**Kick-off: desktop 4-axis CNC router**

Model makers, schools and small sign shops ask us for a bench machine that engraves and routes wood, plastics and circuit boards, and that can also turn round work under the cutter. We expect to make 400 a year. It is a cheap product, so cost comes before stiffness.

What it must do:

- Cut over at least 180 mm across, 240 mm fore and aft and 80 mm in height, with the work-holding fixtures taken off.
- Turn round work up to 30 mm across and 75 mm long beyond its grip, 0.5 kg, at 50 rpm, supported at both ends.
- Grip small flat pieces up to 35 mm wide, and accept customers' own M6 clamping bolts.
- Carry 3 kg on the table.
- Bear 50 N sideways at the cutter without damage or stalling. In light engraving, at 5 N, the cutter must stay within 0.1 mm.
- Travel at 1,200 mm/min horizontally and 600 mm/min vertically.
- Turn the cutter at 10,000 rpm or more. Shanks run from 3.175 to 8 mm.

It stands on a bench indoors, at 10 to 35 °C, in chips and dust, for sessions of up to two hours. Everything that moves must stay within 420 mm wide, 540 mm deep and 460 mm high, loose leads aside. One person lifts it: 15 kg at most.

It plugs into our existing control box, which has the stop button. The box drives four NEMA 17 motors (42 mm flange, four M3 on a 31 mm square, 22 mm pilot) at 24 V and 1.5 A, and a 48 V spindle, 420 W in all. Its sockets have 5.08 mm pitch.

We are a small workshop with saws, lathes, mills, a router and printers. Sheet metal, moulding, casting, extrusion, gear cutting, heat treatment and plating can be bought locally, as can catalogue parts.

**Design reasoning**

## What the cutter and the bench ask

Three cases size the machine: 50 N sideways at the cutter tip, the same force on a 15 mm radius (0.75 N m on the rotary axis), and 5 N within 0.1 mm. The 540 mm depth decides what moves.

| Choice | Taken | Alternative, and why it loses |
|---|---|---|
| Fore-and-aft motion | Fixed table, travelling gantry | Moving table: with room for rotary unit, vise and stock it is about 400 long and sweeps 400 + 240 = 640 mm |
| Linear drive | Lead screw, 4 mm lead | Belt on a 20-tooth, 2 mm pulley: 0.2 N m / 6.4 mm = 31 N, under 50 N |
| Guides | 12 mm hardened rods | 10 mm rods bend (12/10)⁴ = 2.1 times as much |
| Rotary drive | 4:1 spur pair | Direct: 0.45 N m holding / 15 mm = 30 N |
| Structure | PVC plate, mostly 10 to 20 mm, with aluminium uprights and spindle clamps | Aluminium of equal thickness throughout: about 5 dm³ of plate gains 6.5 kg and breaks the 15 kg limit. Thinner aluminium is stiffer, but dearer to buy and cut |

## A gantry that closes under the table

The table is 280 × 405 × 15 mm, its top 85 mm above the bench, on two end plates and two 15 × 20 mm ribs. The uprights stand 3 mm outside its edges. Below it, two 20 mm ties join them and run on Y rods 208 mm apart.

The spindle hangs 115 mm ahead of the X rods, so the uprights have forward toes. The ties sit 112 and 42 mm ahead of the X rods, which puts the front bushings almost under the cutter.

The Y nut pushes the middle of the front tie. Alone, that tie would bow 94 × 286³ / (48 × 3,000 × 24,000) = 0.64 mm. A 10 mm web joins both ties into one channel.

Each tie and each carriage cheek is 20 mm thick to fit between the two ring grooves of an LM12UU bushing. Travel, stop to stop, is 201 mm in X, 275 in Y and 91 in Z.

## What 50 N does to plastic and round rods

A fore-and-aft force at table level acts 172 mm below the X screw. The lower X rod takes 25 + 50 × 172/88 = 123 N. As simple beams over 286 mm, the rods let the tip move 0.9 mm; with firmly held ends, a quarter of that.

Sideways, each upright takes 25 N at 191 mm above the tie. In PVC it would bend 1.0 mm as a free post, or 0.25 mm if the rods keep its top upright. Both uprights are therefore aluminium, 70,000 / 3,000 = 23 times as stiff, and bend 0.04 or 0.01 mm. That leaves the rods as the softer part: fore and aft, I expect about half a millimetre at 50 N and 0.05 mm at 5 N. Whether the PVC seats and threads survive heavy cuts has to be worked out; the machine is accurate only in light ones.

## Thrust and speed

I count on 0.2 N m from a running motor. With 30% screw efficiency, thrust is 2π × 0.2 × 0.3 / 0.004 = 94 N. X and Y need 50 N plus friction and acceleration. Z lifts about 17 N of slide weight and keeps the rest for plunging. At 1,500 mm/min the screw turns at 375 rpm.

Each screw is held endwise by a 608 bearing between a lip and two washers. PVC grows more than steel: over 375 mm and 15 K, 375 × 58×10⁻⁶ × 15 = 0.33 mm. The Y rods therefore have 1 mm of float at the rear, and the Y coupling is a helical one.

## Round work, with the carriage passing above it

The rotary axis lies 55 mm above the table. The headstock ends at 174 mm above the bench and the carriage passes at 177. Fully raised, a cutter that stands out 27 mm clears the headstock by 2 mm; fully lowered, it just reaches the table.

Gears of 14 and 56 teeth, module 0.8, give 0.8 N m running and 1.8 N m holding at full current; at rest the drivers halve the current, which leaves about 0.9 N m. The full holding torque puts 80 N on the teeth, or 80 / (6 × 0.8 × 0.42) = 40 MPa in the acetal wheel: under its yield of about 65 MPa, so enough for a short hold, not for crashes. Creep at half current, 20 MPa, is still to be calculated. Motor pilot and rear bearing seat are cut in one set-up, which fixes the 28 mm gear centres.

The tailstock is keyed in a cross slot. Its centre feeds 15 mm with its nose filling the bush, and leaves up to 87 mm between jaw tips and point.

## A short vise screw for a wide grip

The moving jaw travels only 8.5 mm. The fixed jaw grips with either end and, turned round, fits four pairs of holes 8 mm apart, so the ranges overlap from 0 to 40 mm. Half a newton metre on the knob gives 0.5 / (0.2 × 0.006) ≈ 420 N.

## Pieces, materials and processes

At 400 a year, moulds for some thirty plates would not pay. Sheet is routed, and edge holes are drilled and tapped in jigs. This asks for flat parts, cutter-sized inside corners and few set-ups.

| Pieces | Material | Process |
|---|---|---|
| Table, base, ties, carriage, slide, fixtures, handwheel | PVC | Routed, drilled, tapped |
| Uprights, spindle clamps | Aluminium 6061-T6 | Milled, drilled, tapped; bearing and bushing seats bored to metal fits |
| Cross beam | Aluminium 6063-T6 | Sawn channel, drilled, anodised |
| Beam brackets | Steel DC01 | Laser-cut, bent, zinc plated |
| Rotary shaft | Steel C45 | Turned, cross-drilled, blacked |
| Tail centre | 42CrMo4 | Turned, nose hardened and ground |
| Tail bush | Cast iron | Turned, reamed |
| Shaft gear | Acetal | Turned, hobbed |

Bought: motors, spindle, collet holder, rotary chuck, rods, bushings, bearings, screws with anti-backlash nuts, couplings, pinion, knobs and cable chain. A keyed 1 to 10 mm drill chuck would cover all shanks without a collet set, but is not safe at this cutter speed. Five ER16 collets, each closing by 1 mm, take 3 to 8 mm.

## Leads that follow three slides

The Z motor and spindle leads run through a chain of 18 mm bend radius, lying on the cross beam. They join the X lead at the right upright and trail to the control box in one free loop. The Y and A motors stand still. Four 4-pole plugs and one 2-pole plug fit the box.

## Building and servicing it

1. Press the bushings in and build the yoke of ties, web, screw and nut.
2. Close the base round the yoke and its rods, then dowel and screw the table on.
3. Bolt down vise, headstock and tailstock.
4. Fit the left upright, X rods and carriage, then the right upright, motor and beam.
5. Lower the spindle into its clamps; lay the leads.

The spindle comes out with two pinch bolts. The rotary shaft's end play is taken up from outside, by one nut beside the motor.

## Check against the brief

- **Cutting range:** met, 201 × 275 × 91 mm. Fixtures reduce it.
- **Round work:** length met, 87 mm; speed met, 60 rpm by rating. The 0.5 kg is only 5 N, small beside the cutting force. Running torque gives 0.8 / 0.015 = 53 N before gear and bearing losses, a thin margin that is to be tested. Losses of 6% would use it up. If the test shows more, the ratio must rise: 4.8:1 still turns 50 rpm and gives 64 N. The 45 mm chuck's grip on 30 mm stock is to be tested.
- **Flat pieces:** met, 40 mm. **M6 clamps:** met, 7.1 mm T-slots.
- **3 kg on the table:** to be tested for sag.
- **50 N:** X and Y do not stall by calculation, and the rotary axis has the thin margin above; strength to be tested. The spindle's rated 0.16 N m holds 50 N at the edge of cutters up to 6.4 mm across. One of 8 mm takes 50 × 0.004 = 0.2 N m, more than the rating and the 420 W allow, so there the full 50 N is missed. This stays open: either a spindle with 0.2 N m at 10,000 rpm, which asks for 70% efficiency, or the buyer's leave to load 8 mm cutters less.
- **0.1 mm at 5 N:** missed in height without a skimmed backing board, otherwise to be tested. Fore and aft, the pessimistic sum is 0.09 mm, close to the limit before the Z slide's own bending is added, a sum to be done before release. In height, the Y rods' sag (below) exceeds it. Sideways, PVC uprights would reach 0.1 mm by themselves; the aluminium ones bend 0.004 mm and hold the X rods more firmly, though the Y rods sag some 0.03 mm more under them.
- **Speeds:** 1,500 and 800 mm/min, to be tested under load. **Cutter:** 12,000 rpm by the motor's rating. At that speed, imbalance or side load could throw a drill chuck off its taper and injure someone. An ER16 collet holder, balanced for 12,000 rpm, is therefore shrunk straight onto the shaft and secured by two set screws, at the cost of collets. Its balance once on the shaft is to be tested.
- **Space:** met, 372 wide (386 with the tail centre screwed right back), 475 deep over the gantry's whole travel, 412 high.
- **Mass:** a sum by pieces gives about 14.5 kg, of which 1.3 kg is the price of aluminium over PVC in the uprights and clamps. That is only 0.5 kg under 15; weigh the first machine.
- **Control box:** plugs (5.08 mm pitch) and motors (42 mm flange, 31 mm square, 22 mm pilot, 1.5 A) met; by rating, 48 V × 6.25 A for the spindle plus 24 V × 5 A = 420 W. A spindle with 300 W at the shaft, 0.24 N m at 12,000 rpm, would break that limit by its losses. The one chosen gives 200 W, or 0.16 N m, and may draw 300 W, which asks for 200 / 300 = 67% efficiency. It costs a third of the cutting power, and its draw at full load is to be tested.
- **Two-hour sessions:** to be tested. PVC spindle clamps would suit light cuts, not hours at full power, so both are aluminium; how warm the PVC slide block between them gets under the hood is to be tested too. The Y, Z and A motors sit on PVC, good to about 60 °C: their flange heat in a 35 °C room must be calculated, and aluminium mounts fitted if it is higher.
- **Cost:** not costed.

Still open: about 8 kg of gantry sags the Y rods by some 0.19 mm at mid-travel, and the nearer rod by 0.28 mm with the carriage at one side, so fine engraving needs a backing board skimmed in place, which the buyer has yet to accept. Y rods of 16 mm would cut 0.28 to 0.09 mm, but add 0.54 kg, more than the mass limit leaves. There are no limit switches, and only bushing wipers and bearing shields keep dust out; rods and screws need covers, not yet designed. Low down, the program must steer clear of the fixtures. A cutter that hits one can shatter, so a separate, vented polycarbonate hood must cover the machine, with a switch that stops it when lifted. This guarding is missed so far. The hood's size round the gantry's travel and the loop of leads, its vents, and whether the control box has an input for that switch have to be worked out.

Not yet in the model below:

- Hood and its switch: these hold up release.
- Covers for the rods and screws.

design.py (build123d, millimetres) builds the pieces and their assembly, and ends with product, the parts list, where each made piece names the folder of its shop programs. Its other words: bodies: what moves as one, the first standing still; joins: how the copies of a body hold; joints: a tree, each at 0 in the pose drawn; after: joints that move first; holds_by: the pair that keeps a setting, or hand, or load; stops: copies that meet at the end of a range; couples: gears, screws, belts and cables; followers: pushed along until they touch; cables: drawn only; order: each copy with the way it comes from, and how far; show: about six seconds of the product at work; comes_out: pulls right out; pushed: stays until it is moved on; slings: cloth or cord fast to two bodies; carries: the load of its use; yearly: how many are made in a year; spec: the ratings, loads, sizes and flows of such a product; drives: what moves each axis; tools: tool points with their payload; unit: two parts of one bought reducer or screw. Part 1 of 3:

FILE: design.py
"""Desktop 4-axis CNC router: travelling gantry over a fixed T-slot table, rotary headstock, tailstock and vise."""

from math import acos, cos, pi, radians, sin, sqrt, tan

from build123d import *


# x = 0 is the middle of the table, y = 0 the plane of the X rods, z = 0 the bench.
# Plates are drawn as they lie on the router, from z = 0 to their thickness.

# ---------------------------------------------------------------- fasteners and fits
PLATE, THICK_PLATE, THIN_PLATE = 15, 20, 10
PITCH = {3: 0.5, 4: 0.7, 5: 0.8, 6: 1.0, 10: 1.5}
TAP_DRILL = {3: 2.5, 4: 3.3, 5: 4.2, 6: 5.0, 10: 8.5}
CLEARANCE = {3: 3.4, 4: 4.5, 5: 5.5, 6: 6.6}
COUNTERBORE = {3: (6.5, 3.2), 4: (8, 4.5), 5: (9.5, 5.5)}  # diameter, depth
CAP_HEAD = {3: (5.5, 2.5), 4: (7, 3), 5: (8.5, 4), 6: (10, 5)}  # ISO 4762: diameter, key
BUTTON_HEAD = {3: (5.7, 1.65, 2), 4: (7.6, 2.2, 2.5), 5: (9.5, 2.75, 3)}  # ISO 7380: diameter, height, key
NUT = {3: (5.5, 2.4), 4: (7, 3.2), 5: (8, 4.7), 6: (10, 5.2), 10: (16, 8.4)}  # ISO 4032: across flats, height
WASHER = {3: (3.2, 7, 0.5), 4: (4.3, 9, 0.8), 5: (5.3, 10, 1), 6: (6.4, 12, 1.6)}  # ISO 7089
RUN_OUT = 3  # pitches of pilot hole under a blind thread
THREAD_DEPTH = {3: 9, 4: 11, 5: 12, 6: 15}  # blind threads in the plates
LEAD_IN = 0.5
PRESS = 0.08  # seats in PVC are this much under the ring that they take
METAL_PRESS = 0.01  # and seats in aluminium this much
END_ROOM = 0.2  # behind a bushing that is shut in, so that the plates seat on each other
INSIDE_R, THICK_R = 3.5, 6  # inside corners in the plates and in the thick plates
DOWEL_D, DOWEL_L, DOWEL_DEPTH = 4, 16, 8  # pressed this deep into a plate's edge
DOWEL_SEAT, DOWEL_BLIND = DOWEL_D - 0.03, DOWEL_L - DOWEL_DEPTH + 1
NUT_TRAP = (10.2, 5.4, 13.3, 3)  # for an M6 nut: across flats, thickness, depth, and a relief in each corner

# ---------------------------------------------------------------- bought units
MOTOR_SIDE, MOTOR_LENGTH, MOTOR_PILOT, MOTOR_BOLTS = 42, 48, 22, 31  # NEMA 17
MOTOR_SHAFT_D, MOTOR_SHAFT_L, MOTOR_THREAD = 5, 30, 6
MOTOR_BELL, MOTOR_STACK, MOTOR_OUTLET, TIE_SINK = 9, 41.4, 3, 2.5
SHAFT_FLAT = 0.5
BUSHING_D, BUSHING_L = 21, 30  # LM12UU
GROOVE_D, GROOVE_W, GROOVE_AT, CIRCLIP_T = 20, 1.3, 3.5, 1.2  # its grooves, for DIN 471 rings
SCREW_BEARING = (8, 12.5, 22, 7)  # 608: bore, inner ring, outside, width
ROTARY_BEARING = (12, 15.8, 24, 6)  # 6901
SCREW_D, SCREW_PITCH, SCREW_LEAD = 10, 2, 4  # Tr10x4 (P2)
SCREW_TAIL, SCREW_JOURNAL = 12, 6.8
NUT_BODY, NUT_LENGTH, NUT_FLANGE, NUT_FLANGE_T, NUT_CIRCLE = 14, 20, 28, 4, 21
SPINDLE_D, SPINDLE_L, SPINDLE_SHAFT = 52, 90, 8
FAN_D, FAN_H, FAN_GAP, FAN_SINK, FAN_HUB, FAN_STUD, FAN_SLOTS = 54, 26, 2, 3, 8, 14.5, 14
LEAD_ANGLE, LEAD_HEIGHT = 40, 83
HOLDER_D, HOLDER_L, HOLDER_HEAD, HOLDER_FLATS = 20, 71, 21, 17  # ER16: shank, length with its nut on, threaded head, across flats
COLLET_NUT, COLLET_THREAD, COLLET_D, COLLET_LIP, COLLET_BORE = (32, 17.5), 22, 15, 4, 6
JAW_CHUCK_D, JAW_CHUCK_L, JAW_REACH, JAW_ANGLE = 45, 21, 30, 108
SQUARE_NUT = (10, 3.2)  # DIN 562 M6: side, height
TEE_NUT_SIDE, TEE_NUT_NECK, TEE_NUT_H, TEE_NUT_HEAD = 10, 5.7, 8, 4  # DIN 508 M5 x 6
PLUG_PITCH, PLUG_T, PLUG_H = 5.08, 12.5, 10
CORE_D, SPINDLE_CORE_D, CORE_PITCH, TAG_HALF = 1.5, 1.9, 1.9, 5
CLIP_W, CLIP_T, CLIP_REACH = 8, 1.5, 11  # cable clips: from the screw to the middle of the cores

# ---------------------------------------------------------------- shared by the three slides
ROD_D, ROD_SOCKET, Z_SOCKET, ROD_THREAD = 12, 10, 5, 13  # sockets and end thread
ROD_PASS = 16
BUSHING_SEAT = BUSHING_D - PRESS
BUSHING_PROUD = (BUSHING_L - THICK_PLATE) / 2  # on X and Y a bushing sits in a thick plate, between its two circlips
NUT_SEAT = NUT_BODY + 0.2
PILOT_SEAT = MOTOR_PILOT + 0.1
END_RECESS_D, END_RECESS, END_LIP_D, RETAINER_R = 40, 4, 19, 14.5
END_SEAT, END_SEAT_DEPTH = SCREW_BEARING[2] - PRESS, END_RECESS + SCREW_BEARING[3]
COUPLING_D, COUPLING_L, COUPLING_GAP, COUPLING_SCREW = 19, 25, 3.5, 4
COUPLING_PASS = 22


def square(a, b, x=0, y=0):
    """The four corners of a rectangle of half sizes a and b about (x, y)."""
    return [(x + i * a, y + j * b) for i in (-1, 1) for j in (-1, 1)]


def pair(a, y=0, x=0):
    return [(x - a, y), (x + a, y)]


def upright_pair(b, x=0, y=0):
    return [(x, y - b), (x, y + b)]


def level(points, z):
    return [(x, y, z) for x, y in points]


CENTRE = [(0, 0)]
MOTOR_HOLES = square(MOTOR_BOLTS / 2, MOTOR_BOLTS / 2)
NUT_HOLES = square(NUT_CIRCLE / sqrt(8), NUT_CIRCLE / sqrt(8))
RETAINERS = upright_pair(RETAINER_R)

# ---------------------------------------------------------------- table, screwed down on the base
TABLE_TOP, TABLE_W, TABLE_L, TABLE_R = 85, 280, 405, 3
TABLE_UNDER = TABLE_TOP - PLATE
END_Y = (TABLE_L - PLATE) / 2  # the middle of the base's end plates
TABLE_SCREW_XS, TABLE_DOWEL_X = (-115, 0, 115), 58
TABLE_SCREWS = [(x, y) for y in (-END_Y, END_Y) for x in TABLE_SCREW_XS]
TABLE_DOWELS = [(side * TABLE_DOWEL_X, side * END_Y) for side in (-1, 1)]
SLOT_W, KEYHOLE_D = 7.1, 16
TEE_W, TEE_H, TEE_DEPTH = 10.4, 5, 10  # the T-slots' chamber keys and carries an M6 nut or bolt head, which goes in at the keyhole
A_Y, A_HEIGHT, TAIL_SLOT = -142, 55, 19
A_LEVEL = TABLE_TOP + A_HEIGHT
CROSS_KEYHOLE_X = 32
TABLE_SLOTS = [((x, -24), (x, 102)) for x in (-76, -37, 52, 112)] + [((CROSS_KEYHOLE_X, y), (-118, y)) for _, y in upright_pair(TAIL_SLOT, 0, A_Y)]
KEYHOLES = [start for start, _ in TABLE_SLOTS]
PIN_HOLES, PIN_HOLE_D = [(-29, -110), (-62, -174), (-33, -174)], 4

# ---------------------------------------------------------------- base; its end plates have their origin on the Y screw
FOOT_D, FOOT_H, FOOT_WEB, FOOT_X = 20, 8, 3, 125
Y_LEVEL, Y_ROD_X = 30, 104
END_BOTTOM, END_TOP = FOOT_H - Y_LEVEL, TABLE_UNDER - Y_LEVEL
END_FEET = level(pair(FOOT_X, END_BOTTOM), PLATE / 2)
END_TAPS, END_DOWEL = [(x, END_TOP, PLATE / 2) for x in TABLE_SCREW_XS], [(TABLE_DOWEL_X, END_TOP, PLATE / 2)]
END_CLIP = (65, CLIP_REACH)
RAIL_L, RAIL_W, RAIL_X, RAIL_PITCH, RAIL_COUNTERBORE, RAIL_THREAD = TABLE_L - 2 * PLATE, 15, 90, 90, (8, 8), 9.6
RAIL_SCREWS = pair(RAIL_X, END_TOP - THICK_PLATE / 2)
RAIL_ENDS = {way: [(0, side * RAIL_L / 2, THICK_PLATE / 2)] for side, way in ((-1, "-Y"), (1, "+Y"))}
RAIL_HOLES = [(0, k * RAIL_PITCH) for k in (-1, 0, 1)]
RAIL_TAPS = [(x, y) for x, _ in RAIL_SCREWS for _, y in RAIL_HOLES]
Y_RODS = pair(Y_ROD_X)
ROD_FLOAT = 1  # behind the Y rods in their rear sockets, as the table grows more than they do
Y_ROD_L = RAIL_L + 2 * ROD_SOCKET - ROD_FLOAT
Y_THREAD_L = RAIL_L + END_RECESS - COUPLING_GAP - COUPLING_L

# ---------------------------------------------------------------- yoke: two ties and a web close the gantry under the table
GANTRY_W = 286
TIE_YS, TIE_HALF = (-112, -42), 18
HORN_FOOT, HORN_X, HORN_TOP = 102, 120, 36  # the ties' ends rise outside the rails
TIE_BOLT_ZS, TIE_DOWEL_Z = (-9, 27), 9
TIE_ENDS = {"-X": -GANTRY_W / 2, "+X": GANTRY_W / 2}
YOKE_WEB_L, YOKE_WEB_W, YOKE_WEB_Z = 150, TIE_YS[1] - TIE_YS[0] - THICK_PLATE, -12
YOKE_SCREWS = pair(65, YOKE_WEB_Z)
YOKE_TAPS = {way: [(x, side * YOKE_WEB_W / 2, THIN_PLATE / 2) for x, _ in YOKE_SCREWS] for side, way in ((-1, "-Y"), (1, "+Y"))}
Y_RANGE = (BUSHING_L / 2 - RAIL_L / 2 - TIE_YS[0], RAIL_L / 2 - BUSHING_L / 2 - TIE_YS[1])

# ---------------------------------------------------------------- gantry
X_LEVEL, X_ROD_Z = 257, 44
UPRIGHT_FRONT, UPRIGHT_REAR, UPRIGHT_TOP, UPRIGHT_R = -36, 32, 338, 12
TOE_FRONT, TOE_TOP, TOE_BLEND = -125, 90, 30
HEEL_Y, HEEL_TOP = -28, 72
UPRIGHT_BOLTS = [(y, Y_LEVEL + z - X_LEVEL) for y in TIE_YS for z in TIE_BOLT_ZS]
UPRIGHT_DOWELS = [(y, Y_LEVEL + TIE_DOWEL_Z - X_LEVEL) for y in TIE_YS]
UPRIGHT_CLIP = (10, 201 - X_LEVEL)
X_RODS = upright_pair(X_ROD_Z)
X_ROD_L = GANTRY_W + 2 * ROD_SOCKET
X_THREAD_L = GANTRY_W + PLATE - END_SEAT_DEPTH - COUPLING_GAP - COUPLING_L
BEAM_H, BEAM_D, BEAM_WALL, BEAM_L, BEAM_Y, BEAM_Z = 50, 20, 3, GANTRY_W - 1, 26, 200
BEAM_HALF = [(0, -BEAM_H / 2), (BEAM_D, -BEAM_H / 2), (BEAM_D, BEAM_WALL - BEAM_H / 2), (BEAM_WALL, BEAM_WALL - BEAM_H / 2)]
BEAM_SECTION = BEAM_HALF + [(y, -z) for y, z in reversed(BEAM_HALF)]
BRACKET_T, BRACKET_R, BRACKET_LONG, BRACKET_SHORT, BRACKET_CORNER = 1.5, 1.5, 22, 14.5, 2
BRACKET_ROW, BRACKET_LONG_HOLE, BRACKET_SHORT_HOLE = 15, 15.5, 9
BRACKET_SCREWS = upright_pair(BRACKET_ROW, BEAM_Y - BRACKET_SHORT_HOLE, BEAM_Z - X_LEVEL)
BEAM_SCREWS = square(GANTRY_W / 2 - BRACKET_LONG_HOLE, BRACKET_ROW)
CHAIN_W, CHAIN_H, CHAIN_WALL, CHAIN_R, CHAIN_PITCH = 18, 13, 1.5, 18, 17.5
CHAIN_Y, CHAIN_LOW = BEAM_Y + BEAM_D / 2, BEAM_Z + BEAM_H / 2 + CHAIN_H / 2
CHAIN_HIGH = CHAIN_LOW + 2 * CHAIN_R
CHAIN_END, CHAIN_LINKS, CHAIN_TAB, CHAIN_HOLE, CHAIN_ROW = 136, 15, 14, 10, 3.5
CHAIN_FIXED = upright_pair(CHAIN_ROW, CHAIN_END - CHAIN_HOLE, CHAIN_Y)
BEAM_TAPS = [(x, y - BEAM_Y, BEAM_H / 2) for x, y in CHAIN_FIXED]

# ---------------------------------------------------------------- carriage; its Z plates have their origin on the Z screw, the others on the X screw
CARRIAGE_X = 1.5
Z_Y, Z_ROD_X, Z_FLOOR, Z_CEILING = -59, 28, 192, 349
Z_RODS = pair(Z_ROD_X)
Z_ROD_L = Z_CEILING - Z_FLOOR + 2 * Z_SOCKET
Z_THREAD_L = Z_CEILING - Z_FLOOR + END_RECESS - COUPLING_GAP - COUPLING_L
TOP_W, TOP_FRONT, TOP_REAR, TOP_FRONT_R, TOP_REAR_R = 82, -27.5, 60, 15, 4
TOP_HOLES, TOP_HOLE_D = pair(24, -21), 4
CHEEK_HALF, CHEEK_FRONT, CHEEK_JAW, CHEEK_INSIDE, CHEEK_ARM, WEB_FRONT = 16, -41, 24, 17.5, 15, -24
CHEEK_X, CHEEK_SCREW_Y, CHEEK_DOWEL_X, CHEEK_DOWEL_Y, WEB_DOWEL_Y = CHEEK_INSIDE + THICK_PLATE / 2, -18, 25, -35, -6
KEY_HOLE_D = 4
CHEEK_ENDS = {"-Y": Z_FLOOR - X_LEVEL, "+Y": Z_CEILING - X_LEVEL}
ARM_TOP, ARM_END = CHAIN_HIGH - CHAIN_H / 2 - X_LEVEL, BEAM_Y + BEAM_D
ARM_NECK, ARM_STEP = 25, 9  # under the chain the arm is stepped back to the end link's pin, clear of the bend at the left stop
ARM_SCREW = ARM_STEP + CHAIN_TAB - CHAIN_HOLE
ARM_TAPS = level(pair(CHAIN_ROW, ARM_TOP, CHAIN_Y), ARM_SCREW)
CHAIN_MOVING = upright_pair(CHAIN_ROW, CARRIAGE_X + CHEEK_INSIDE + ARM_SCREW, CHAIN_Y)
CHAIN_TIP = CHAIN_MOVING[0][0] + CHAIN_HOLE
CHAIN_RUNS = ((-CHAIN_R, CHAIN_END), (CHAIN_R, CHAIN_TIP))  # height over the bend's middle, end
CHAIN_BEND = (CHAIN_END + CHAIN_TIP + pi * CHAIN_R - CHAIN_LINKS * CHAIN_PITCH) / 2 - CHAIN_TAB
BOTTOM_W, BOTTOM_FRONT, BOTTOM_REAR, BOTTOM_R = 76, -24, TOP_REAR, 3
CARRIAGE_SCREWS = [(x, CHEEK_SCREW_Y - Z_Y) for x in (-CHEEK_X, 0, CHEEK_X)]
CARRIAGE_DOWELS = [(-CHEEK_DOWEL_X, CHEEK_DOWEL_Y - Z_Y), (0, WEB_DOWEL_Y - Z_Y), (CHEEK_DOWEL_X, CHEEK_DOWEL_Y - Z_Y)]
X_RANGE = [side * (GANTRY_W / 2 - CHEEK_X - BUSHING_L / 2) - CARRIAGE_X for side in (-1, 1)]

# ---------------------------------------------------------------- Z slide and spindle
SPINDLE_OFFSET, SLIDE_TOP = 56, 281
SLIDE_W, SLIDE_D, SLIDE_H, SLIDE_R, SLIDE_RECESS = 82, 34, 36, 9, 15
SLIDE_BOTTOM = SLIDE_TOP - 2 * PLATE - SLIDE_H
SLIDE_SCREWS = square(17, 11.5)
CLAMP_POCKET = BUSHING_L - SLIDE_H / 2 + END_ROOM
CLAMP_R, CLAMP_FLAT, CLAMP_BLEND, CLAMP_SLIT = 43.5, 38.5, 15, 2.5
LUG_SIDE, LUG_NOTCH, LUG_FRONT, LUG_REAR, LUG_RAMP, LUG_R = 46.5, 29, 27, 22, 5.5, 3.2
PINCH_X, PINCH_NUT, PINCH_DEPTH = 38.5, 18, 50
PINCH_TRAP = (PINCH_X, PINCH_NUT - SPINDLE_OFFSET)
PINCH_MOUTH = (PINCH_X, -SPINDLE_OFFSET - LUG_FRONT, PLATE / 2)
SPINDLE_AXIS = [(0, -SPINDLE_OFFSET)]
RELIEF_D, RELIEF_R = 4, 26.5
RELIEFS = [(RELIEF_R * cos(radians(a)), RELIEF_R * sin(radians(a)) - SPINDLE_OFFSET) for a in (0, 45, 135, 225, 315)]
FLANGE_PASS = NUT_FLANGE + 1
Z_RANGE = (Z_FLOOR - SLIDE_BOTTOM, Z_CEILING - SLIDE_TOP)
SPINDLE_Y, SPINDLE_FACE = Z_Y - SPINDLE_OFFSET, 207
HOLDER_BORE, HOLDER_GAP, HOLDER_SCREW = 20, 1, 5  # depth of the bore, gap under the motor, set screws below the top
HOLDER_SEAT, HOLDER_FLAT_L = SPINDLE_SHAFT - 0.02, 5  # shrunk onto the shaft, down to the floor of its bore
HOLDER_SCREWS = {"+Y": SPINDLE_SHAFT / 2 - SHAFT_FLAT, "+X": SPINDLE_SHAFT / 2}  # where their tips bear: on the flat, and square to it
HOLDER_TOP = SPINDLE_FACE - HOLDER_GAP
COLLET_FACE = HOLDER_TOP - HOLDER_L

# ---------------------------------------------------------------- headstock; its plates have their origin on the A axis
FIXTURE_W, FIXTURE_R = 86, 5
FIXTURE_TOP = TABLE_TOP + PLATE
CENTRE_HEIGHT = A_HEIGHT - PLATE
HEAD_X, HEAD_FRONT, HEAD_REAR, HEAD_TOP, HEAD_R = 97, -47, 31, 34, 8
HEAD_MID = (HEAD_FRONT + HEAD_REAR) / 2
PILLAR_AF, PILLAR_L = 8, 20
PILLARS = square((HEAD_REAR - HEAD_FRONT) / 2 - HEAD_R, HEAD_TOP - HEAD_R, HEAD_MID)
HEAD_LEFT, HEAD_RIGHT = HEAD_X - PILLAR_L / 2 - PLATE, HEAD_X + PILLAR_L / 2 + PLATE
HEAD_ROW = 17  # screws from below
HEAD_SCREWS = square((PILLAR_L + PLATE) / 2, HEAD_ROW, 0, HEAD_MID)
HEAD_FEET = level(pair(HEAD_ROW, -CENTRE_HEIGHT, HEAD_MID), PLATE / 2)
HEAD_BOLTS = [p for p in square(35, 31, 0, HEAD_MID) if p[0] < 0 or p[1] > 0]  # none under the motor
HEAD_TAPS = [(HEAD_X + x, A_Y + y) for x, y in HEAD_BOLTS]
HEAD_DOWELS, HEAD_DOWEL_L = pair((PILLAR_L + PLATE) / 2, HEAD_MID), 30  # from each plate's foot through the base into the table
HEAD_DOWEL = [(HEAD_MID, -CENTRE_HEIGHT, PLATE / 2)]
HEAD_PINS = [(HEAD_X + x, A_Y + y) for x, y in HEAD_DOWELS]
MODULE, PRESSURE_ANGLE, BACKLASH, WHEEL_TEETH, PINION_TEETH = 0.8, 20, 0.06, 56, 14
GEAR_CENTRES = MODULE * (WHEEL_TEETH + PINION_TEETH) / 2
A_MOTOR, A_MOTOR_HOLES = [(-GEAR_CENTRES, 0)], [(x - GEAR_CENTRES, y) for x, y in MOTOR_HOLES]
ROTARY_SEAT, ROTARY_LIP_D = ROTARY_BEARING[2] - PRESS, 21
REAR_RING = HEAD_RIGHT - END_SEAT_DEPTH - HEAD_LEFT  # from the shaft's shoulder to its rear bearing, a 608
SHAFT_D, SHAFT_L, JOURNAL_END = ROTARY_BEARING[0], REAR_RING - 2, REAR_RING + SCREW_BEARING[3] - 1  # both steps stop short, so that the nut takes up all end play
JOURNAL_D = SCREW_BEARING[0] + 0.005  # k5: the nut draws the rear bearing's inner ring along it
STUD_D, STUD_L, STUD_RELIEF = 5, 10, (3.7, 2)
SHOULDER_D, SHOULDER_L, COLLAR_D, COLLAR_L = 15, 1.5, 22, 7
TOMMY_D, TOMMY_DEPTH, TOMMY_AT = 4, 6, (0, -COLLAR_D / 2, -SHOULDER_L - COLLAR_L / 2)  # a bar holds the shaft while the chuck is tightened
NOSE_D, NOSE_PITCH, NOSE_L, NOSE_RELIEF = 12, 1, 12, (10.4, 2)  # M12x1 for the chuck
JAW_CHUCK_X = HEAD_LEFT - SHOULDER_L - COLLAR_L
GEAR_X, GEAR_W, GEAR_HUB_D, GEAR_HUB_L = 94, 6, 18, 8
PINION_W, PINION_HUB_D, PINION_HUB_L = 8, 13, 5.5
GEAR_PIN_D, GEAR_PIN_AT = 3, -3.5  # through hub and shaft, from the gear's face
GUARD_D, GUARD_T, GUARD_STEM_D, GUARD_STEM_L = 15, 3.5, 6, 12

# ---------------------------------------------------------------- tailstock; its plates have their origin on the centre line
TAIL_X, TAIL_D, TAIL_TOP, TAIL_R, POST_D = -81, 55, 23, 3, 16
TAIL_ROW = 12  # screws from below
TAIL_SCREWS = square(PLATE, TAIL_ROW)
TAIL_FEET = level(pair(TAIL_ROW, -CENTRE_HEIGHT), PLATE / 2)
TAIL_BOLTS = square(32, TAIL_SLOT)
TAIL_DOWELS, TAIL_DOWEL = pair(PLATE), [(0, -CENTRE_HEIGHT, PLATE / 2)]  # under the centre line, in each plate's foot
TAIL_KEYS, KEY_D, KEY_L, KEY_DEPTH = pair(23, TAIL_SLOT), 7, 12, 8  # two pins that run in the rear slot
KEY_SEAT = KEY_D - 0.05
POST_Y = (POST_D - TAIL_D) / 2
POST_LOW, POST_HIGH, TAIL_SPARE = (POST_Y, -18), (POST_Y, 15), (-POST_Y, 15)
LOCK_MOUTH = (-TAIL_D / 2, 0, PLATE / 2)
CENTRE_D, CENTRE_THREAD, CENTRE_CHAMFER, POINT_D, POINT_L = 10, 76, 1, 5.96, 25.5
CENTRE_X, POINT_LAND = -149, 0.6
POINT_CONE = (POINT_D - POINT_LAND) / 2 / tan(radians(30))
BUSH_D, BUSH_L, BUSH_BORE = 19, 6, 6
BUSH_HEAD_D, BUSH_HEAD_L = 22, 2  # the feed screw's shoulder stops on it
BUSH_PASS, BUSH_STEP = BUSH_HEAD_D + 0.4, PLATE - BUSH_L + BUSH_HEAD_L
WHEEL_D, INDEX_D, INDEX_DEPTH, INDEX_ANGLE = 48, 2, 0.4, 139
INDEX_AT = [(WHEEL_D / 2 + INDEX_D / 2 - INDEX_DEPTH, 0)]
TAIL_FEED = [x - CENTRE_X - CENTRE_THREAD for x in (TAIL_X - 1.5 * PLATE, TAIL_X + 1.5 * PLATE - BUSH_L)]  # from out of its thread to home on the bush
LOCK_OUT = (TAIL_D - CENTRE_D) / 2 + 0.5
LOCK_KNOB, VISE_KNOB = (33, 13, 22, 10), (25, 11, 16, 14)  # head diameter and height, hub diameter and height
KNOB_THREAD, LOCK_STUD, VISE_STUD = 15, 50, 55

# ---------------------------------------------------------------- vise; x runs from its left end
VISE_X, VISE_Y, VISE_L, VISE_W, VISE_R = 0, -46, 88, 60, 1
FIXED_L, FIXED_W, FIXED_ROW, FIXED_NOSE, FIXED_STEP = 44.5, 52, 17, 6.5, 8
FIXED_Y = (FIXED_W - VISE_W) / 2
FIXED_SCREWS = upright_pair(FIXED_ROW, FIXED_NOSE, FIXED_Y)
# Turned round, the fixed jaw goes on any of four pairs of holes, less than the screw's stroke apart: the vise takes 0 to 40
FIXED_SETTINGS = [(x + k * FIXED_STEP, y) for k in range(4) for x, y in FIXED_SCREWS]
BED_BOLTS = [(8, FIXED_Y), (34, FIXED_Y)]  # hold the base down under the fixed jaw
MOVING_X, MOVING_ROW, MOVING_TRAP = 57, 14, (12.4, 5.6, PLATE, 4)
END_L, END_ROW, END_BOLT_ROW = 20, 12.5, 23.5
END_X = VISE_L - END_L / 2
END_COUNTERBORE = (9, 5.5)
VISE_TAPS = [(VISE_X + x, VISE_Y + y) for x, y in upright_pair(END_BOLT_ROW, END_X) + BED_BOLTS]
# Two T-nuts, screwed tight under the moving jaw, slide in two narrow slots and hold it down
GUIDE_X, GUIDE_L, GUIDE_W, GUIDE_PLAY, CHAMBER_W = (FIXED_L + VISE_L - END_L) / 2, 19, 5.9, 0.1, 11.5
GUIDE_SLOTS = [pair(GUIDE_L / 2, y, GUIDE_X) for _, y in upright_pair(MOVING_ROW)]
CHAMBER_DEPTH = PLATE - (TEE_NUT_H - TEE_NUT_HEAD) + GUIDE_PLAY
VISE_LEVEL, VISE_KNOB_X = FIXTURE_TOP + PLATE / 2, 94.5
VISE_RANGE = (FIXED_L + PLATE / 2 - MOVING_X, VISE_L - END_L - PLATE / 2 - MOVING_X)

# ================================================================ features
FRAMES = {"+X": ((0, 1, 0), (1, 0, 0)), "-X": ((0, -1, 0), (-1, 0, 0)), "+Y": ((-1, 0, 0), (0, 1, 0)),
          "-Y": ((1, 0, 0), (0, -1, 0)), "+Z": ((1, 0, 0), (0, 0, 1)), "-Z": ((1, 0, 0), (0, 0, -1))}
UP, DOWN = (Align.CENTER, Align.CENTER, Align.MIN), (Align.CENTER, Align.CENTER, Align.MAX)


def on(x, y, z, way="+Z"):
    """A place whose own z points the given way; lying down, its own y stays upright."""
    return Location(Plane((x, y, z), *FRAMES[way]))


def top(points, thickness=PLATE):
    return [on(x, y, thickness) for x, y in points]


def under(points):
    return [on(x, y, 0, "-Z") for x, y in points]


def edge(points, way):
    return [on(*p, way) for p in points]


def drill(mouths, d, depth=PLATE):
    with Locations(*mouths):
        Cylinder(d / 2, depth, align=DOWN, mode=Mode.SUBTRACT)


def tap(mouths, size, depth=PLATE):
    """A thread at its major diameter, and the pilot hole that runs on under it."""
    drill(mouths, size, depth)
    drill(mouths, TAP_DRILL[size], depth + RUN_OUT * PITCH[size])


def counterbore(mouths, size, recess=None):
    drill(mouths, CLEARANCE[size])
    drill(mouths, *(recess or COUNTERBORE[size]))


def seat(mouths, d, depth=PLATE):
    """A bore that fits, with its lead-in."""
    drill(mouths, d, depth)
    with Locations(*mouths):
        Cone(d / 2, d / 2 + LEAD_IN, LEAD_IN, align=DOWN, mode=Mode.SUBTRACT)


def rod_sockets(mouths, depth=ROD_SOCKET):
    seat(mouths, ROD_D, depth)
    drill(mouths, CLEARANCE[5])


def dowel_seats(mouths):
    drill(mouths, DOWEL_SEAT, DOWEL_DEPTH)


def thick_top(points):
    return top(points, THICK_PLATE)


def motor_face(side, centre=CENTRE, holes=MOTOR_HOLES):
    seat(side(centre), PILOT_SEAT)
    drill(side(holes), CLEARANCE[3])


def end_bearing_seat(side, bore=END_SEAT):
    """A 608 bearing against a lip, in a recess that sinks its two retaining screws."""
    drill(side(CENTRE), END_RECESS_D, END_RECESS)
    seat([mouth * Pos(0, 0, -END_RECESS) for mouth in side(CENTRE)], bore, SCREW_BEARING[3])
    drill(side(CENTRE), END_LIP_D)
    tap(side(RETAINERS), 4)


def nut_seat(mouth_side, thickness=PLATE):
    seat(mouth_side(CENTRE), NUT_SEAT, thickness)
    tap(mouth_side(NUT_HOLES), 3, PLATE if thickness == PLATE else THREAD_DEPTH[3])


def trap_reliefs(trap):
    """Centres of the corner reliefs, which just pass through the corners of a nut trap."""
    across, thick, _, relief = trap
    return square(across / 2 - relief / 3, thick / 2 - relief / 3)


def nut_trap(mouth, trap):
    across, thick, depth, relief = trap
    with Locations(mouth):
        Box(across, thick, depth, align=DOWN, mode=Mode.SUBTRACT)
    drill([mouth * Pos(x, y) for x, y in trap_reliefs(trap)], relief, depth)


def corners(sketch, *points):
    return [sketch.vertices().sort_by_distance((x, y, 0))[0] for x, y in points]


def panel(x0, x1, y0, y1, low_r=0, high_r=0):
    """A rectangle with its two lower and its two upper corners rounded."""
    with BuildSketch() as sketch:
        Polygon((x0, y0), (x1, y0), (x1, y1), (x0, y1), align=None)
        for y, r in ((y0, low_r), (y1, high_r)):
            if r:
                fillet(corners(sketch, (x0, y), (x1, y)), r)
    return sketch.sketch


def turned(*points):
    """Half the section of a round piece, from (radius, z) points."""
    with BuildSketch(Plane.XZ) as sketch:
        Polygon(*points, align=None)
    return sketch.sketch


def hexagon(across_flats, z=0):
    with BuildSketch(Plane.XY.offset(z)) as sketch:
        RegularPolygon(across_flats / 2, 6, major_radius=False)
    return sketch.sketch


def flat(radius, z, length):
    """A set screw's flat on the +y side of a shaft, centred on z."""
    with Locations((0, radius, z)):
        Box(2 * radius, 2 * SHAFT_FLAT, length, mode=Mode.SUBTRACT)


# ================================================================ base
def end_plate_blank():
    extrude(panel(-TABLE_W / 2, TABLE_W / 2, END_BOTTOM, END_TOP), PLATE)
    drill(top(RAIL_SCREWS), CLEARANCE[5])
    tap(edge(END_TAPS, "+Y"), 5, THREAD_DEPTH[5])
    dowel_seats(edge(END_DOWEL, "+Y"))
    tap(edge(END_FEET, "-Y"), 4, THREAD_DEPTH[4])


def make_base_front_plate():
    """Holds the Y rods and the Y screw endwise."""
    with BuildPart() as plate:
        end_plate_blank()
        rod_sockets(top(Y_RODS))
        end_bearing_seat(top)
    return plate.part


def make_base_rear_plate():
    with BuildPart() as plate:
        end_plate_blank()
        seat(top(Y_RODS), ROD_D, ROD_SOCKET)
        motor_face(top)
        tap(under([END_CLIP]), 3, THREAD_DEPTH[3])
    return plate.part


def make_side_rail():
    """A rib under the table, from one end plate to the other."""
    with BuildPart() as rail:
        Box(RAIL_W, RAIL_L, THICK_PLATE, align=UP)
        drill(under(RAIL_HOLES), CLEARANCE[4], THICK_PLATE)
        drill(under(RAIL_HOLES), *RAIL_COUNTERBORE)
        for way, points in RAIL_ENDS.items():
            tap(edge(points, way), 5, THREAD_DEPTH[5])
    return rail.part


def make_rod(length):
    r = ROD_D / 2
    with BuildPart() as rod:
        revolve(turned((0, 0), (r - LEAD_IN, 0), (r, LEAD_IN), (r, length - LEAD_IN), (r - LEAD_IN, length), (0, length)), Axis.Z)
        tap(under(CENTRE) + top(CENTRE, length), 5, ROD_THREAD)
    return rod.part


COUPLING_TAPS = [(way, z) for z in (COUPLING_SCREW, COUPLING_L - COUPLING_SCREW) for way in ("+Y", "+X")]


def radial(way, radius, z):
    return on(*(radius * v for v in FRAMES[way][1][:2]), z, way)


def make_coupling(beam=False):
    """The motor shaft enters at z = 0, the lead screw at the far end. The beam type gives endwise."""
    with BuildPart() as coupling:
        Cylinder(COUPLING_D / 2, COUPLING_L, align=UP)
        chamfer(coupling.edges().filter_by(GeomType.CIRCLE), LEAD_IN)
        seat(under(CENTRE), MOTOR_SHAFT_D, COUPLING_L)
        seat(top(CENTRE, COUPLING_L), SCREW_BEARING[0], SCREW_TAIL)
        drill([radial(way, COUPLING_D / 2, z) for way, z in COUPLING_TAPS], 4, COUPLING_D / 2)
        for k in range(-2, 3) if beam else ():  # its helical cut, drawn as rings
            z = COUPLING_L / 2 + 2 * k
            revolve(turned((5, z - 0.3), (COUPLING_D, z - 0.3), (COUPLING_D, z + 0.3), (5, z + 0.3)), Axis.Z, mode=Mode.SUBTRACT)
    return coupling.part


# ================================================================ gantry
def tie_outline():
    half = [(GANTRY_W / 2, -TIE_HALF), (GANTRY_W / 2, HORN_TOP), (HORN_X, HORN_TOP), (HORN_FOOT, TIE_HALF)]
    with BuildSketch() as outline:
        Polygon(*half, *[(-x, y) for x, y in reversed(half)], align=None)
        fillet(corners(outline, *pair(HORN_FOOT, TIE_HALF), *pair(HORN_X, HORN_TOP)), THICK_R)
    return outline.sketch


def tie_bolt_mouths():
    return [on(x, y, THICK_PLATE / 2, way) for way, x in TIE_ENDS.items() for y in TIE_BOLT_ZS]


def tie_dowel_mouths():
    return [on(x, TIE_DOWEL_Z, THICK_PLATE / 2, way) for way, x in TIE_ENDS.items()]


def tie_blank():
    """Its upper face, as it lies on the router, looks out of the yoke."""
    extrude(tie_outline(), THICK_PLATE)
    seat(thick_top(Y_RODS), BUSHING_SEAT, THICK_PLATE)
    drill(thick_top(YOKE_SCREWS), CLEARANCE[4], THICK_PLATE)
    drill(thick_top(YOKE_SCREWS), *COUNTERBORE[4])
    tap(tie_bolt_mouths(), 6, THREAD_DEPTH[6])
    dowel_seats(tie_dowel_mouths())


def make_front_tie():
    with BuildPart() as tie:
        tie_blank()
        nut_seat(thick_top, THICK_PLATE)
    return tie.part


def make_rear_tie():
    with BuildPart() as tie:
        tie_blank()
        drill(thick_top(CENTRE), COUPLING_PASS, THICK_PLATE)
    return tie.part


def make_yoke_web():
    """Joins the ties into one channel, which the Y screw's thrust can neither bend nor rack."""
    with BuildPart() as web:
        Box(YOKE_WEB_L, YOKE_WEB_W, THIN_PLATE, align=UP)
        drill(top(upright_pair(YOKE_WEB_W / 2), THIN_PLATE), COUPLING_PASS)  # clear of the coupling, either way round
        for way, points in YOKE_TAPS.items():
            tap(edge(points, way), 4, THREAD_DEPTH[4])
    return web.part


def upright_outline():
    foot, heel, toe, head = (z - X_LEVEL for z in (Y_LEVEL - TIE_HALF, HEEL_TOP, TOE_TOP, UPRIGHT_TOP))
    rounded = [(HEEL_Y, foot), (UPRIGHT_REAR, heel), (UPRIGHT_REAR, head), (UPRIGHT_FRONT, head), (TOE_FRONT, toe)]
    with BuildSketch() as outline:
        Polygon((TOE_FRONT, foot), *rounded[:4], (UPRIGHT_FRONT, toe), rounded[4], align=None)
        fillet(corners(outline, (UPRIGHT_FRONT, toe)), TOE_BLEND)
        fillet(corners(outline, *rounded), UPRIGHT_R)
    return outline.sketch


def upright_blank(inner_face):
    extrude(upright_outline(), PLATE)
    drill(top(UPRIGHT_BOLTS), CLEARANCE[6])
    seat(inner_face(UPRIGHT_DOWELS), DOWEL_D)
    tap(top(BRACKET_SCREWS), 4)
    rod_sockets(inner_face(X_RODS))


def make_left_upright():
    with BuildPart() as upright:
        upright_blank(top)
        end_bearing_seat(under, SCREW_BEARING[2] - METAL_PRESS)
    return upright.part


def make_right_upright():
    with BuildPart() as upright:
        upright_blank(under)
        motor_face(under)
        tap(top([UPRIGHT_CLIP]), 3, THREAD_DEPTH[3])
    return upright.part


def make_cross_beam():
    """An aluminium channel along x, its back at y = 0 and its flanges to the rear."""
    with BuildPart() as beam:
        with BuildSketch(Plane.YZ):
            Polygon(*BEAM_SECTION, align=None)
        extrude(amount=BEAM_L / 2, both=True)
        drill([on(x, 0, z, "-Y") for x, z in BEAM_SCREWS], CLEARANCE[4], BEAM_WALL)
        tap(edge(BEAM_TAPS, "+Z"), 3, BEAM_WALL)
    return beam.part


def make_beam_bracket():
    with BuildPart() as bracket:
        with BuildSketch(Plane.XZ) as section:
            Polygon((0, 0), (BRACKET_LONG, 0), (BRACKET_LONG, BRACKET_T), (BRACKET_T, BRACKET_T), (BRACKET_T, BRACKET_SHORT), (0, BRACKET_SHORT), align=None)
            fillet(corners(section, (BRACKET_T, BRACKET_T)), BRACKET_R)
            fillet(corners(section, (0, 0)), BRACKET_R + BRACKET_T)
        extrude(amount=BEAM_H / 2, both=True)
        tips = bracket.edges().filter_by(Axis.Z).group_by(Axis.X)[-1] + bracket.edges().filter_by(Axis.X).group_by(Axis.Z)[-1]
        fillet(tips, BRACKET_CORNER)
        drill(top(upright_pair(BRACKET_ROW, BRACKET_LONG_HOLE), BRACKET_T), CLEARANCE[4], BRACKET_T)
        drill([on(0, y, BRACKET_SHORT_HOLE, "-X") for _, y in upright_pair(BRACKET_ROW)], CLEARANCE[4], BRACKET_T)
    return bracket.part


# ================================================================ table
def slots(ends, width, z=0):
    with BuildSketch(Plane.XY.offset(z)) as sketch:
        for start, end in ends:
            SlotCenterPoint((Vector(start) + Vector(end)) / 2, end, width)
    return sketch.sketch


def make_table():
    with BuildPart() as table:
        extrude(panel(-TABLE_W / 2, TABLE_W / 2, -TABLE_L / 2, TABLE_L / 2, TABLE_R, TABLE_R), PLATE)
        extrude(slots(TABLE_SLOTS, SLOT_W, PLATE - TEE_DEPTH), TEE_DEPTH, mode=Mode.SUBTRACT)
        extrude(slots(TABLE_SLOTS, TEE_W, PLATE - TEE_DEPTH), TEE_H, mode=Mode.SUBTRACT)
        drill(top(KEYHOLES), KEYHOLE_D, TEE_DEPTH)
        drill(top(PIN_HOLES), PIN_HOLE_D)
        drill(top(TABLE_SCREWS), CLEARANCE[5])
        seat(top(HEAD_PINS) + under(TABLE_DOWELS), DOWEL_D, DOWEL_BLIND)
        tap(top(HEAD_TAPS), 6)
        tap(top(VISE_TAPS), 5)
        tap(under(RAIL_TAPS), 4, RAIL_THREAD)
    return table.part


# ================================================================ carriage
def carriage_outline(front, throat=False, arm=False):
    """A cheek's throat leaves two jaws that reach forward to the Z plates."""
    (low, high), shoulder = CHEEK_ENDS.values(), CHEEK_HALF - Z_Y - TOP_REAR
    with BuildSketch() as outline:
        Polygon((front, low), (CHEEK_HALF, low), (CHEEK_HALF, high - shoulder), (CHEEK_HALF - shoulder, high), (front, high), align=None)
        if throat:
            add(panel(2 * front, -CHEEK_HALF, low + CHEEK_JAW, high - CHEEK_JAW, 2 * THICK_R, 2 * THICK_R), mode=Mode.SUBTRACT)
        if arm:
            add(panel(0, ARM_END, ARM_TOP - CHEEK_ARM, ARM_TOP))
            fillet(corners(outline, (CHEEK_HALF, ARM_TOP), (CHEEK_HALF, ARM_TOP - CHEEK_ARM)), THICK_R)
    return outline.sketch


def carriage_ends(y, z):
    """A hole in each end of a cheek or of the web."""
    return [on(y, end, z, way) for way, end in CHEEK_ENDS.items()]


def cheek_dowels(side):
    """Of the left (-1) or the right (1) cheek."""
    return carriage_ends(CHEEK_DOWEL_Y, THICK_PLATE / 2 + side * (CHEEK_DOWEL_X - CHEEK_X))


def cheek(side, outer_face):
    with BuildPart() as plate:
        extrude(carriage_outline(CHEEK_FRONT, throat=True, arm=side > 0), THICK_PLATE)
        seat(outer_face(X_RODS), BUSHING_SEAT, THICK_PLATE)
        drill(under(CENTRE), COUPLING_PASS, THICK_PLATE)
        tap(carriage_ends(CHEEK_SCREW_Y, THICK_PLATE / 2), 4, THREAD_DEPTH[4])
        dowel_seats(cheek_dowels(side))
        if side > 0:
            extrude(panel(ARM_NECK, ARM_END, ARM_TOP - CHEEK_ARM, ARM_TOP), ARM_STEP, mode=Mode.SUBTRACT)
            tap(edge(ARM_TAPS, "+Y"), 3, THREAD_DEPTH[3])
        else:
            drill(under(NUT_HOLES), KEY_HOLE_D, THICK_PLATE)  # let a key reach the lead nut's screws
    return plate.part


def make_left_cheek():
    return cheek(-1, under)


def make_right_cheek():
    """Its arm carries the moving end of the cable chain."""
    return cheek(1, thick_top)


def make_carriage_web():
    """Carries the lead nut; the rods pass clear through it."""
    with BuildPart() as web:
        extrude(carriage_outline(WEB_FRONT), PLATE)
        drill(top(X_RODS), ROD_PASS)
        nut_seat(under)
        tap(carriage_ends(CHEEK_SCREW_Y, PLATE / 2), 4, THREAD_DEPTH[4])
        dowel_seats(carriage_ends(WEB_DOWEL_Y, PLATE / 2))
    return web.part


def z_plate_holes(inner_face, outer_face):
    rod_sockets(inner_face(Z_RODS), Z_SOCKET)
    counterbore(outer_face(Z_RODS), 5)
    counterbore(outer_face(CARRIAGE_SCREWS), 4)
    seat(inner_face(CARRIAGE_DOWELS), DOWEL_D)


def make_z_top_plate():
    with BuildPart() as plate:
        extrude(panel(-TOP_W / 2, TOP_W / 2, TOP_FRONT, TOP_REAR, TOP_FRONT_R, TOP_REAR_R), PLATE)
        z_plate_holes(under, top)
        motor_face(top)
        counterbore(under(MOTOR_HOLES), 3)
        drill(top(TOP_HOLES), TOP_HOLE_D)
    return plate.part


def make_z_bottom_plate():
    with BuildPart() as plate:
        extrude(panel(-BOTTOM_W / 2, BOTTOM_W / 2, BOTTOM_FRONT, BOTTOM_REAR, TOP_FRONT_R, BOTTOM_R), PLATE)
        z_plate_holes(top, under)
        end_bearing_seat(top)
    return plate.part


# ================================================================ Z slide
def make_slide_block():
    with BuildPart() as block:
        extrude(panel(-SLIDE_W / 2, SLIDE_W / 2, -SLIDE_D / 2, SLIDE_D / 2, SLIDE_R, SLIDE_R), SLIDE_H)
        seat(top(Z_RODS, SLIDE_H) + under(Z_RODS), BUSHING_SEAT, SLIDE_H)
        nut_seat(under, SLIDE_H)
        drill(top(CENTRE, SLIDE_H), COUPLING_PASS, SLIDE_RECESS)
        tap(top(SLIDE_SCREWS, SLIDE_H) + under(SLIDE_SCREWS), 4, THREAD_DEPTH[4])
    return block.part


def clamp_outline():
    y, side, rear = -SPINDLE_OFFSET, SLIDE_W / 2, SLIDE_D / 2
    ramp = (side, y + LUG_REAR + LUG_RAMP)
    with BuildSketch() as outline:
        with Locations(SPINDLE_AXIS):
            Circle(CLAMP_R)
        add(panel(-side, side, y, rear, 0, SLIDE_R))
        Polygon((0, y - LUG_FRONT), (LUG_SIDE, y - LUG_FRONT), (LUG_SIDE, y + LUG_REAR), ramp, (0, ramp[1]), align=None)
        add(panel(-CLAMP_R, CLAMP_R, y - CLAMP_R, y - CLAMP_FLAT), mode=Mode.SUBTRACT)
        with Locations((LUG_NOTCH, y - LUG_FRONT)):
            RectangleRounded(CLAMP_R, CLAMP_R, LUG_R, align=(Align.MIN, Align.MAX), mode=Mode.SUBTRACT)
        fillet(corners(outline, (-side, y + sqrt(CLAMP_R ** 2 - side ** 2))), CLAMP_BLEND)
        fillet(corners(outline, ramp), INSIDE_R)
    return outline.sketch


def spindle_clamp(inner_face, outer_face, passage):
    with BuildPart() as clamp:
        extrude(clamp_outline(), PLATE)
        drill(top(SPINDLE_AXIS), SPINDLE_D)
        drill(top(RELIEFS), RELIEF_D)
        seat(inner_face(Z_RODS), BUSHING_D - METAL_PRESS, CLAMP_POCKET)
        drill(top(Z_RODS), ROD_PASS)
        drill(top(CENTRE), passage)
        counterbore(outer_face(SLIDE_SCREWS), 4)
        nut_trap(on(*PINCH_TRAP, PLATE), NUT_TRAP)
        drill([on(*PINCH_MOUTH, "-Y")], CLEARANCE[6], PINCH_DEPTH)
        with Locations(SPINDLE_AXIS):
            Box(LUG_SIDE, CLAMP_SLIT, PLATE, align=(Align.MIN, Align.CENTER, Align.MIN), mode=Mode.SUBTRACT)
    return clamp.part


def make_upper_spindle_clamp():
    return spindle_clamp(under, top, COUPLING_PASS)


def make_lower_spindle_clamp():
    return spindle_clamp(top, under, FLANGE_PASS)


# ================================================================ headstock
def make_headstock_base():
    with BuildPart() as base:
        extrude(panel(-FIXTURE_W / 2, FIXTURE_W / 2, HEAD_FRONT, HEAD_REAR, FIXTURE_R, FIXTURE_R), PLATE)
        counterbore(under(HEAD_SCREWS), 5)
        drill(top(HEAD_BOLTS), CLEARANCE[6])
        drill(top(HEAD_DOWELS), DOWEL_D)
    return base.part


def headstock_plate_blank(outer_face, seat_d, seat_depth, lip_d):
    extrude(panel(HEAD_FRONT, HEAD_REAR, -CENTRE_HEIGHT, HEAD_TOP, 0, HEAD_R), PLATE)
    seat(outer_face(CENTRE), seat_d, seat_depth)
    drill(top(CENTRE), lip_d)
    counterbore(outer_face(PILLARS), 4)
    tap(edge(HEAD_FEET, "-Y"), 5, THREAD_DEPTH[5])
    dowel_seats(edge(HEAD_DOWEL, "-Y"))


def make_headstock_chuck_plate():
    with BuildPart() as plate:
        headstock_plate_blank(under, ROTARY_SEAT, ROTARY_BEARING[3], ROTARY_LIP_D)
    return plate.part


def make_headstock_motor_plate():
    """The motor's pilot and the rear bearing's seat set the gears' centres."""
    with BuildPart() as plate:
        headstock_plate_blank(top, END_SEAT, END_SEAT_DEPTH, END_LIP_D)
        motor_face(top, A_MOTOR, A_MOTOR_HOLES)
    return plate.part


def gear_outline(teeth):
    """Involute teeth, one of them on +y; each gear is thinned by half the backlash."""
    pitch_r = MODULE * teeth / 2
    base_r, root_r, tip_r = pitch_r * cos(radians(PRESSURE_ANGLE)), pitch_r - 1.25 * MODULE, pitch_r + MODULE

    def involute(r):
        angle = acos(min(base_r / r, 1))
        return tan(angle) - angle

    def flank(r, side):
        angle = (pi * MODULE - BACKLASH) / (4 * pitch_r) + involute(pitch_r) - involute(r)
        return r * cos(angle), side * r * sin(angle)

    radii, sunk = (max(base_r, root_r), pitch_r, tip_r), root_r - MODULE / 2
    with BuildSketch(mode=Mode.PRIVATE) as tooth:
        with BuildLine():
            for side in (-1, 1):
                ThreePointArc(*[flank(r, side) for r in radii])
            ThreePointArc(flank(tip_r, -1), (tip_r, 0), flank(tip_r, 1))
            Polyline(flank(radii[0], -1), (sunk, flank(root_r, -1)[1]), (sunk, flank(root_r, 1)[1]), flank(radii[0], 1))
        make_face()
    with BuildSketch() as outline:
        Circle(root_r)
        with PolarLocations(0, teeth, start_angle=90):
            add(tooth.sketch)
    return outline.sketch


def make_shaft_gear():
    with BuildPart() as gear:
        extrude(gear_outline(WHEEL_TEETH), GEAR_W)
        Cylinder(GEAR_HUB_D / 2, GEAR_HUB_L, align=DOWN)
        seat([on(0, 0, -GEAR_HUB_L, "-Z")], SHAFT_D, GEAR_HUB_L + GEAR_W)
        drill([radial("+Y", GEAR_HUB_D / 2, GEAR_PIN_AT)], GEAR_PIN_D, GEAR_HUB_D)
    return gear.part

def make_pillar():
    with BuildPart() as pillar:
        extrude(hexagon(PILLAR_AF), PILLAR_L)
        drill(under(CENTRE), 4, PILLAR_L)
    return pillar.part


def shaft_pin_mouth():
    return radial("+Y", SHAFT_D / 2, GEAR_X + GEAR_PIN_AT - HEAD_LEFT)


def make_rotary_shaft():
    """z = 0 is the shoulder that bears on the front bearing; the chuck's nose lies below it, the rear journal and its stud above."""
    r, face, journal, stud, tip = SHAFT_D / 2, -SHOULDER_L - COLLAR_L, JOURNAL_D / 2, STUD_D / 2, JOURNAL_END + STUD_L
    relief_r, relief_z, end = NOSE_RELIEF[0] / 2, face - NOSE_RELIEF[1], face - NOSE_L
    neck_r, neck_z = STUD_RELIEF[0] / 2, JOURNAL_END + STUD_RELIEF[1]
    with BuildPart() as shaft:
        revolve(turned((0, end), (NOSE_D / 2 - NOSE_PITCH, end), (NOSE_D / 2, end + NOSE_PITCH), (NOSE_D / 2, relief_z), (relief_r, relief_z), (relief_r, face),
                       (COLLAR_D / 2, face), (COLLAR_D / 2, -SHOULDER_L), (SHOULDER_D / 2, -SHOULDER_L), (SHOULDER_D / 2, 0),
                       (r, 0), (r, SHAFT_L - LEAD_IN), (r - LEAD_IN, SHAFT_L), (journal, SHAFT_L), (journal, JOURNAL_END - LEAD_IN), (journal - LEAD_IN, JOURNAL_END),
                       (neck_r, JOURNAL_END), (neck_r, neck_z), (stud, neck_z), (stud, tip - LEAD_IN), (stud - LEAD_IN, tip), (0, tip)), Axis.Z)
        drill([shaft_pin_mouth()], GEAR_PIN_D, SHAFT_D)
        drill(edge([TOMMY_AT], "-Y"), TOMMY_D, TOMMY_DEPTH)
    return shaft.part


def make_chuck_plug():
    """Sits in the jaws until the first piece of work takes its place."""
    r, stem = GUARD_D / 2, GUARD_STEM_D / 2
    with BuildPart() as plug:
        revolve(turned((0, -GUARD_STEM_L), (stem - LEAD_IN, -GUARD_STEM_L), (stem, LEAD_IN - GUARD_STEM_L), (stem, 0), (r - LEAD_IN, 0), (r, LEAD_IN),
                       (r, GUARD_T - LEAD_IN), (r - LEAD_IN, GUARD_T), (0, GUARD_T)), Axis.Z)
    return plug.part


# ================================================================ tailstock
def make_tailstock_base():
    with BuildPart() as base:
        extrude(panel(-FIXTURE_W / 2, FIXTURE_W / 2, -TAIL_D / 2, TAIL_D / 2, FIXTURE_R, FIXTURE_R), PLATE)
        counterbore(under(TAIL_SCREWS), 5)
        drill(top(TAIL_BOLTS), CLEARANCE[6])
        drill(top(TAIL_DOWELS), DOWEL_D)
        seat(under(TAIL_KEYS), KEY_SEAT, KEY_DEPTH)
    return base.part


def tailstock_plate_blank(outer_face, head, thread):
    """One of the post's two screws has its head in this plate, the other its thread."""
    extrude(panel(-TAIL_D / 2, TAIL_D / 2, -CENTRE_HEIGHT, TAIL_TOP, 0, TAIL_R), PLATE)
    counterbore(outer_face([head, TAIL_SPARE]), 4)
    tap(top([thread]), 4)
    tap(edge(TAIL_FEET, "-Y"), 5, THREAD_DEPTH[5])
    dowel_seats(edge(TAIL_DOWEL, "-Y"))


def make_tailstock_screw_plate():
    with BuildPart() as plate:
        tailstock_plate_blank(under, POST_HIGH, POST_LOW)
        tap(top(CENTRE), CENTRE_D)
    return plate.part


def make_tailstock_nose_plate():
    with BuildPart() as plate:
        tailstock_plate_blank(top, POST_LOW, POST_HIGH)
        drill(under(CENTRE), BUSH_PASS, BUSH_STEP)
        seat([on(0, 0, BUSH_STEP, "-Z")], BUSH_D)
    return plate.part


def make_tailstock_post():
    """Stands between the plates and takes the lock screw, whose soft tip bears on the feed thread."""
    with BuildPart() as post:
        extrude(panel(-TAIL_D / 2, POST_D - TAIL_D / 2, -CENTRE_HEIGHT, TAIL_TOP, 0, TAIL_R), PLATE)
        drill(top([POST_LOW, POST_HIGH]), CLEARANCE[4])
        tap([on(*LOCK_MOUTH, "-X")], 6, POST_D)
    return post.part


def make_tail_centre():
    """Feed thread, and a nose with a 60 degree point that slides in the bush."""
    r, step, tip = CENTRE_D / 2, CENTRE_CHAMFER, CENTRE_THREAD + POINT_L
    with BuildPart() as centre:
        revolve(turned((0, 0), (r - step, 0), (r, step), (r, CENTRE_THREAD - step), (r - step, CENTRE_THREAD),
                       (POINT_D / 2, CENTRE_THREAD), (POINT_D / 2, tip - POINT_CONE), (POINT_LAND / 2, tip), (0, tip)), Axis.Z)
    return centre.part


def make_tail_bush():
    r = (BUSH_D + PRESS) / 2
    with BuildPart() as bush:
        revolve(turned((0, 0), (BUSH_HEAD_D / 2, 0), (BUSH_HEAD_D / 2, BUSH_HEAD_L), (r, BUSH_HEAD_L), (r, BUSH_L - LEAD_IN), (r - LEAD_IN, BUSH_L), (0, BUSH_L)), Axis.Z)
        seat(top(CENTRE, BUSH_L), BUSH_BORE, BUSH_L)
    return bush.part


def make_handwheel():
    with BuildPart() as wheel:
        Cylinder(WHEEL_D / 2, PLATE, align=UP)
        tap(top(CENTRE), CENTRE_D)
        drill(top(INDEX_AT), INDEX_D)  # a line across the rim, to count turns by
    return wheel.part


# ================================================================ vise
def vise_chamber(y):
    half = GUIDE_L / 2 + INSIDE_R
    return panel(GUIDE_X - half, GUIDE_X + half, y - CHAMBER_W / 2, y + CHAMBER_W / 2, INSIDE_R, INSIDE_R)


def make_vise_base():
    with BuildPart() as base:
        extrude(panel(0, VISE_L, -VISE_W / 2, VISE_W / 2, VISE_R, VISE_R), PLATE)
        extrude(slots(GUIDE_SLOTS, GUIDE_W), PLATE, mode=Mode.SUBTRACT)
        for _, y in upright_pair(MOVING_ROW):
            extrude(vise_chamber(y), CHAMBER_DEPTH, mode=Mode.SUBTRACT)
        counterbore(top(BED_BOLTS), 5)
        tap(top(FIXED_SETTINGS + upright_pair(END_ROW, END_X)), 5)
        drill(top(upright_pair(END_BOLT_ROW, END_X)), CLEARANCE[5])
    return base.part


def make_vise_fixed_jaw():
    """Either end grips."""
    with BuildPart() as jaw:
        extrude(panel(0, FIXED_L, FIXED_Y - FIXED_W / 2, FIXED_Y + FIXED_W / 2, VISE_R, VISE_R), THIN_PLATE)
        counterbore(top(FIXED_SCREWS, THIN_PLATE), 5)
    return jaw.part
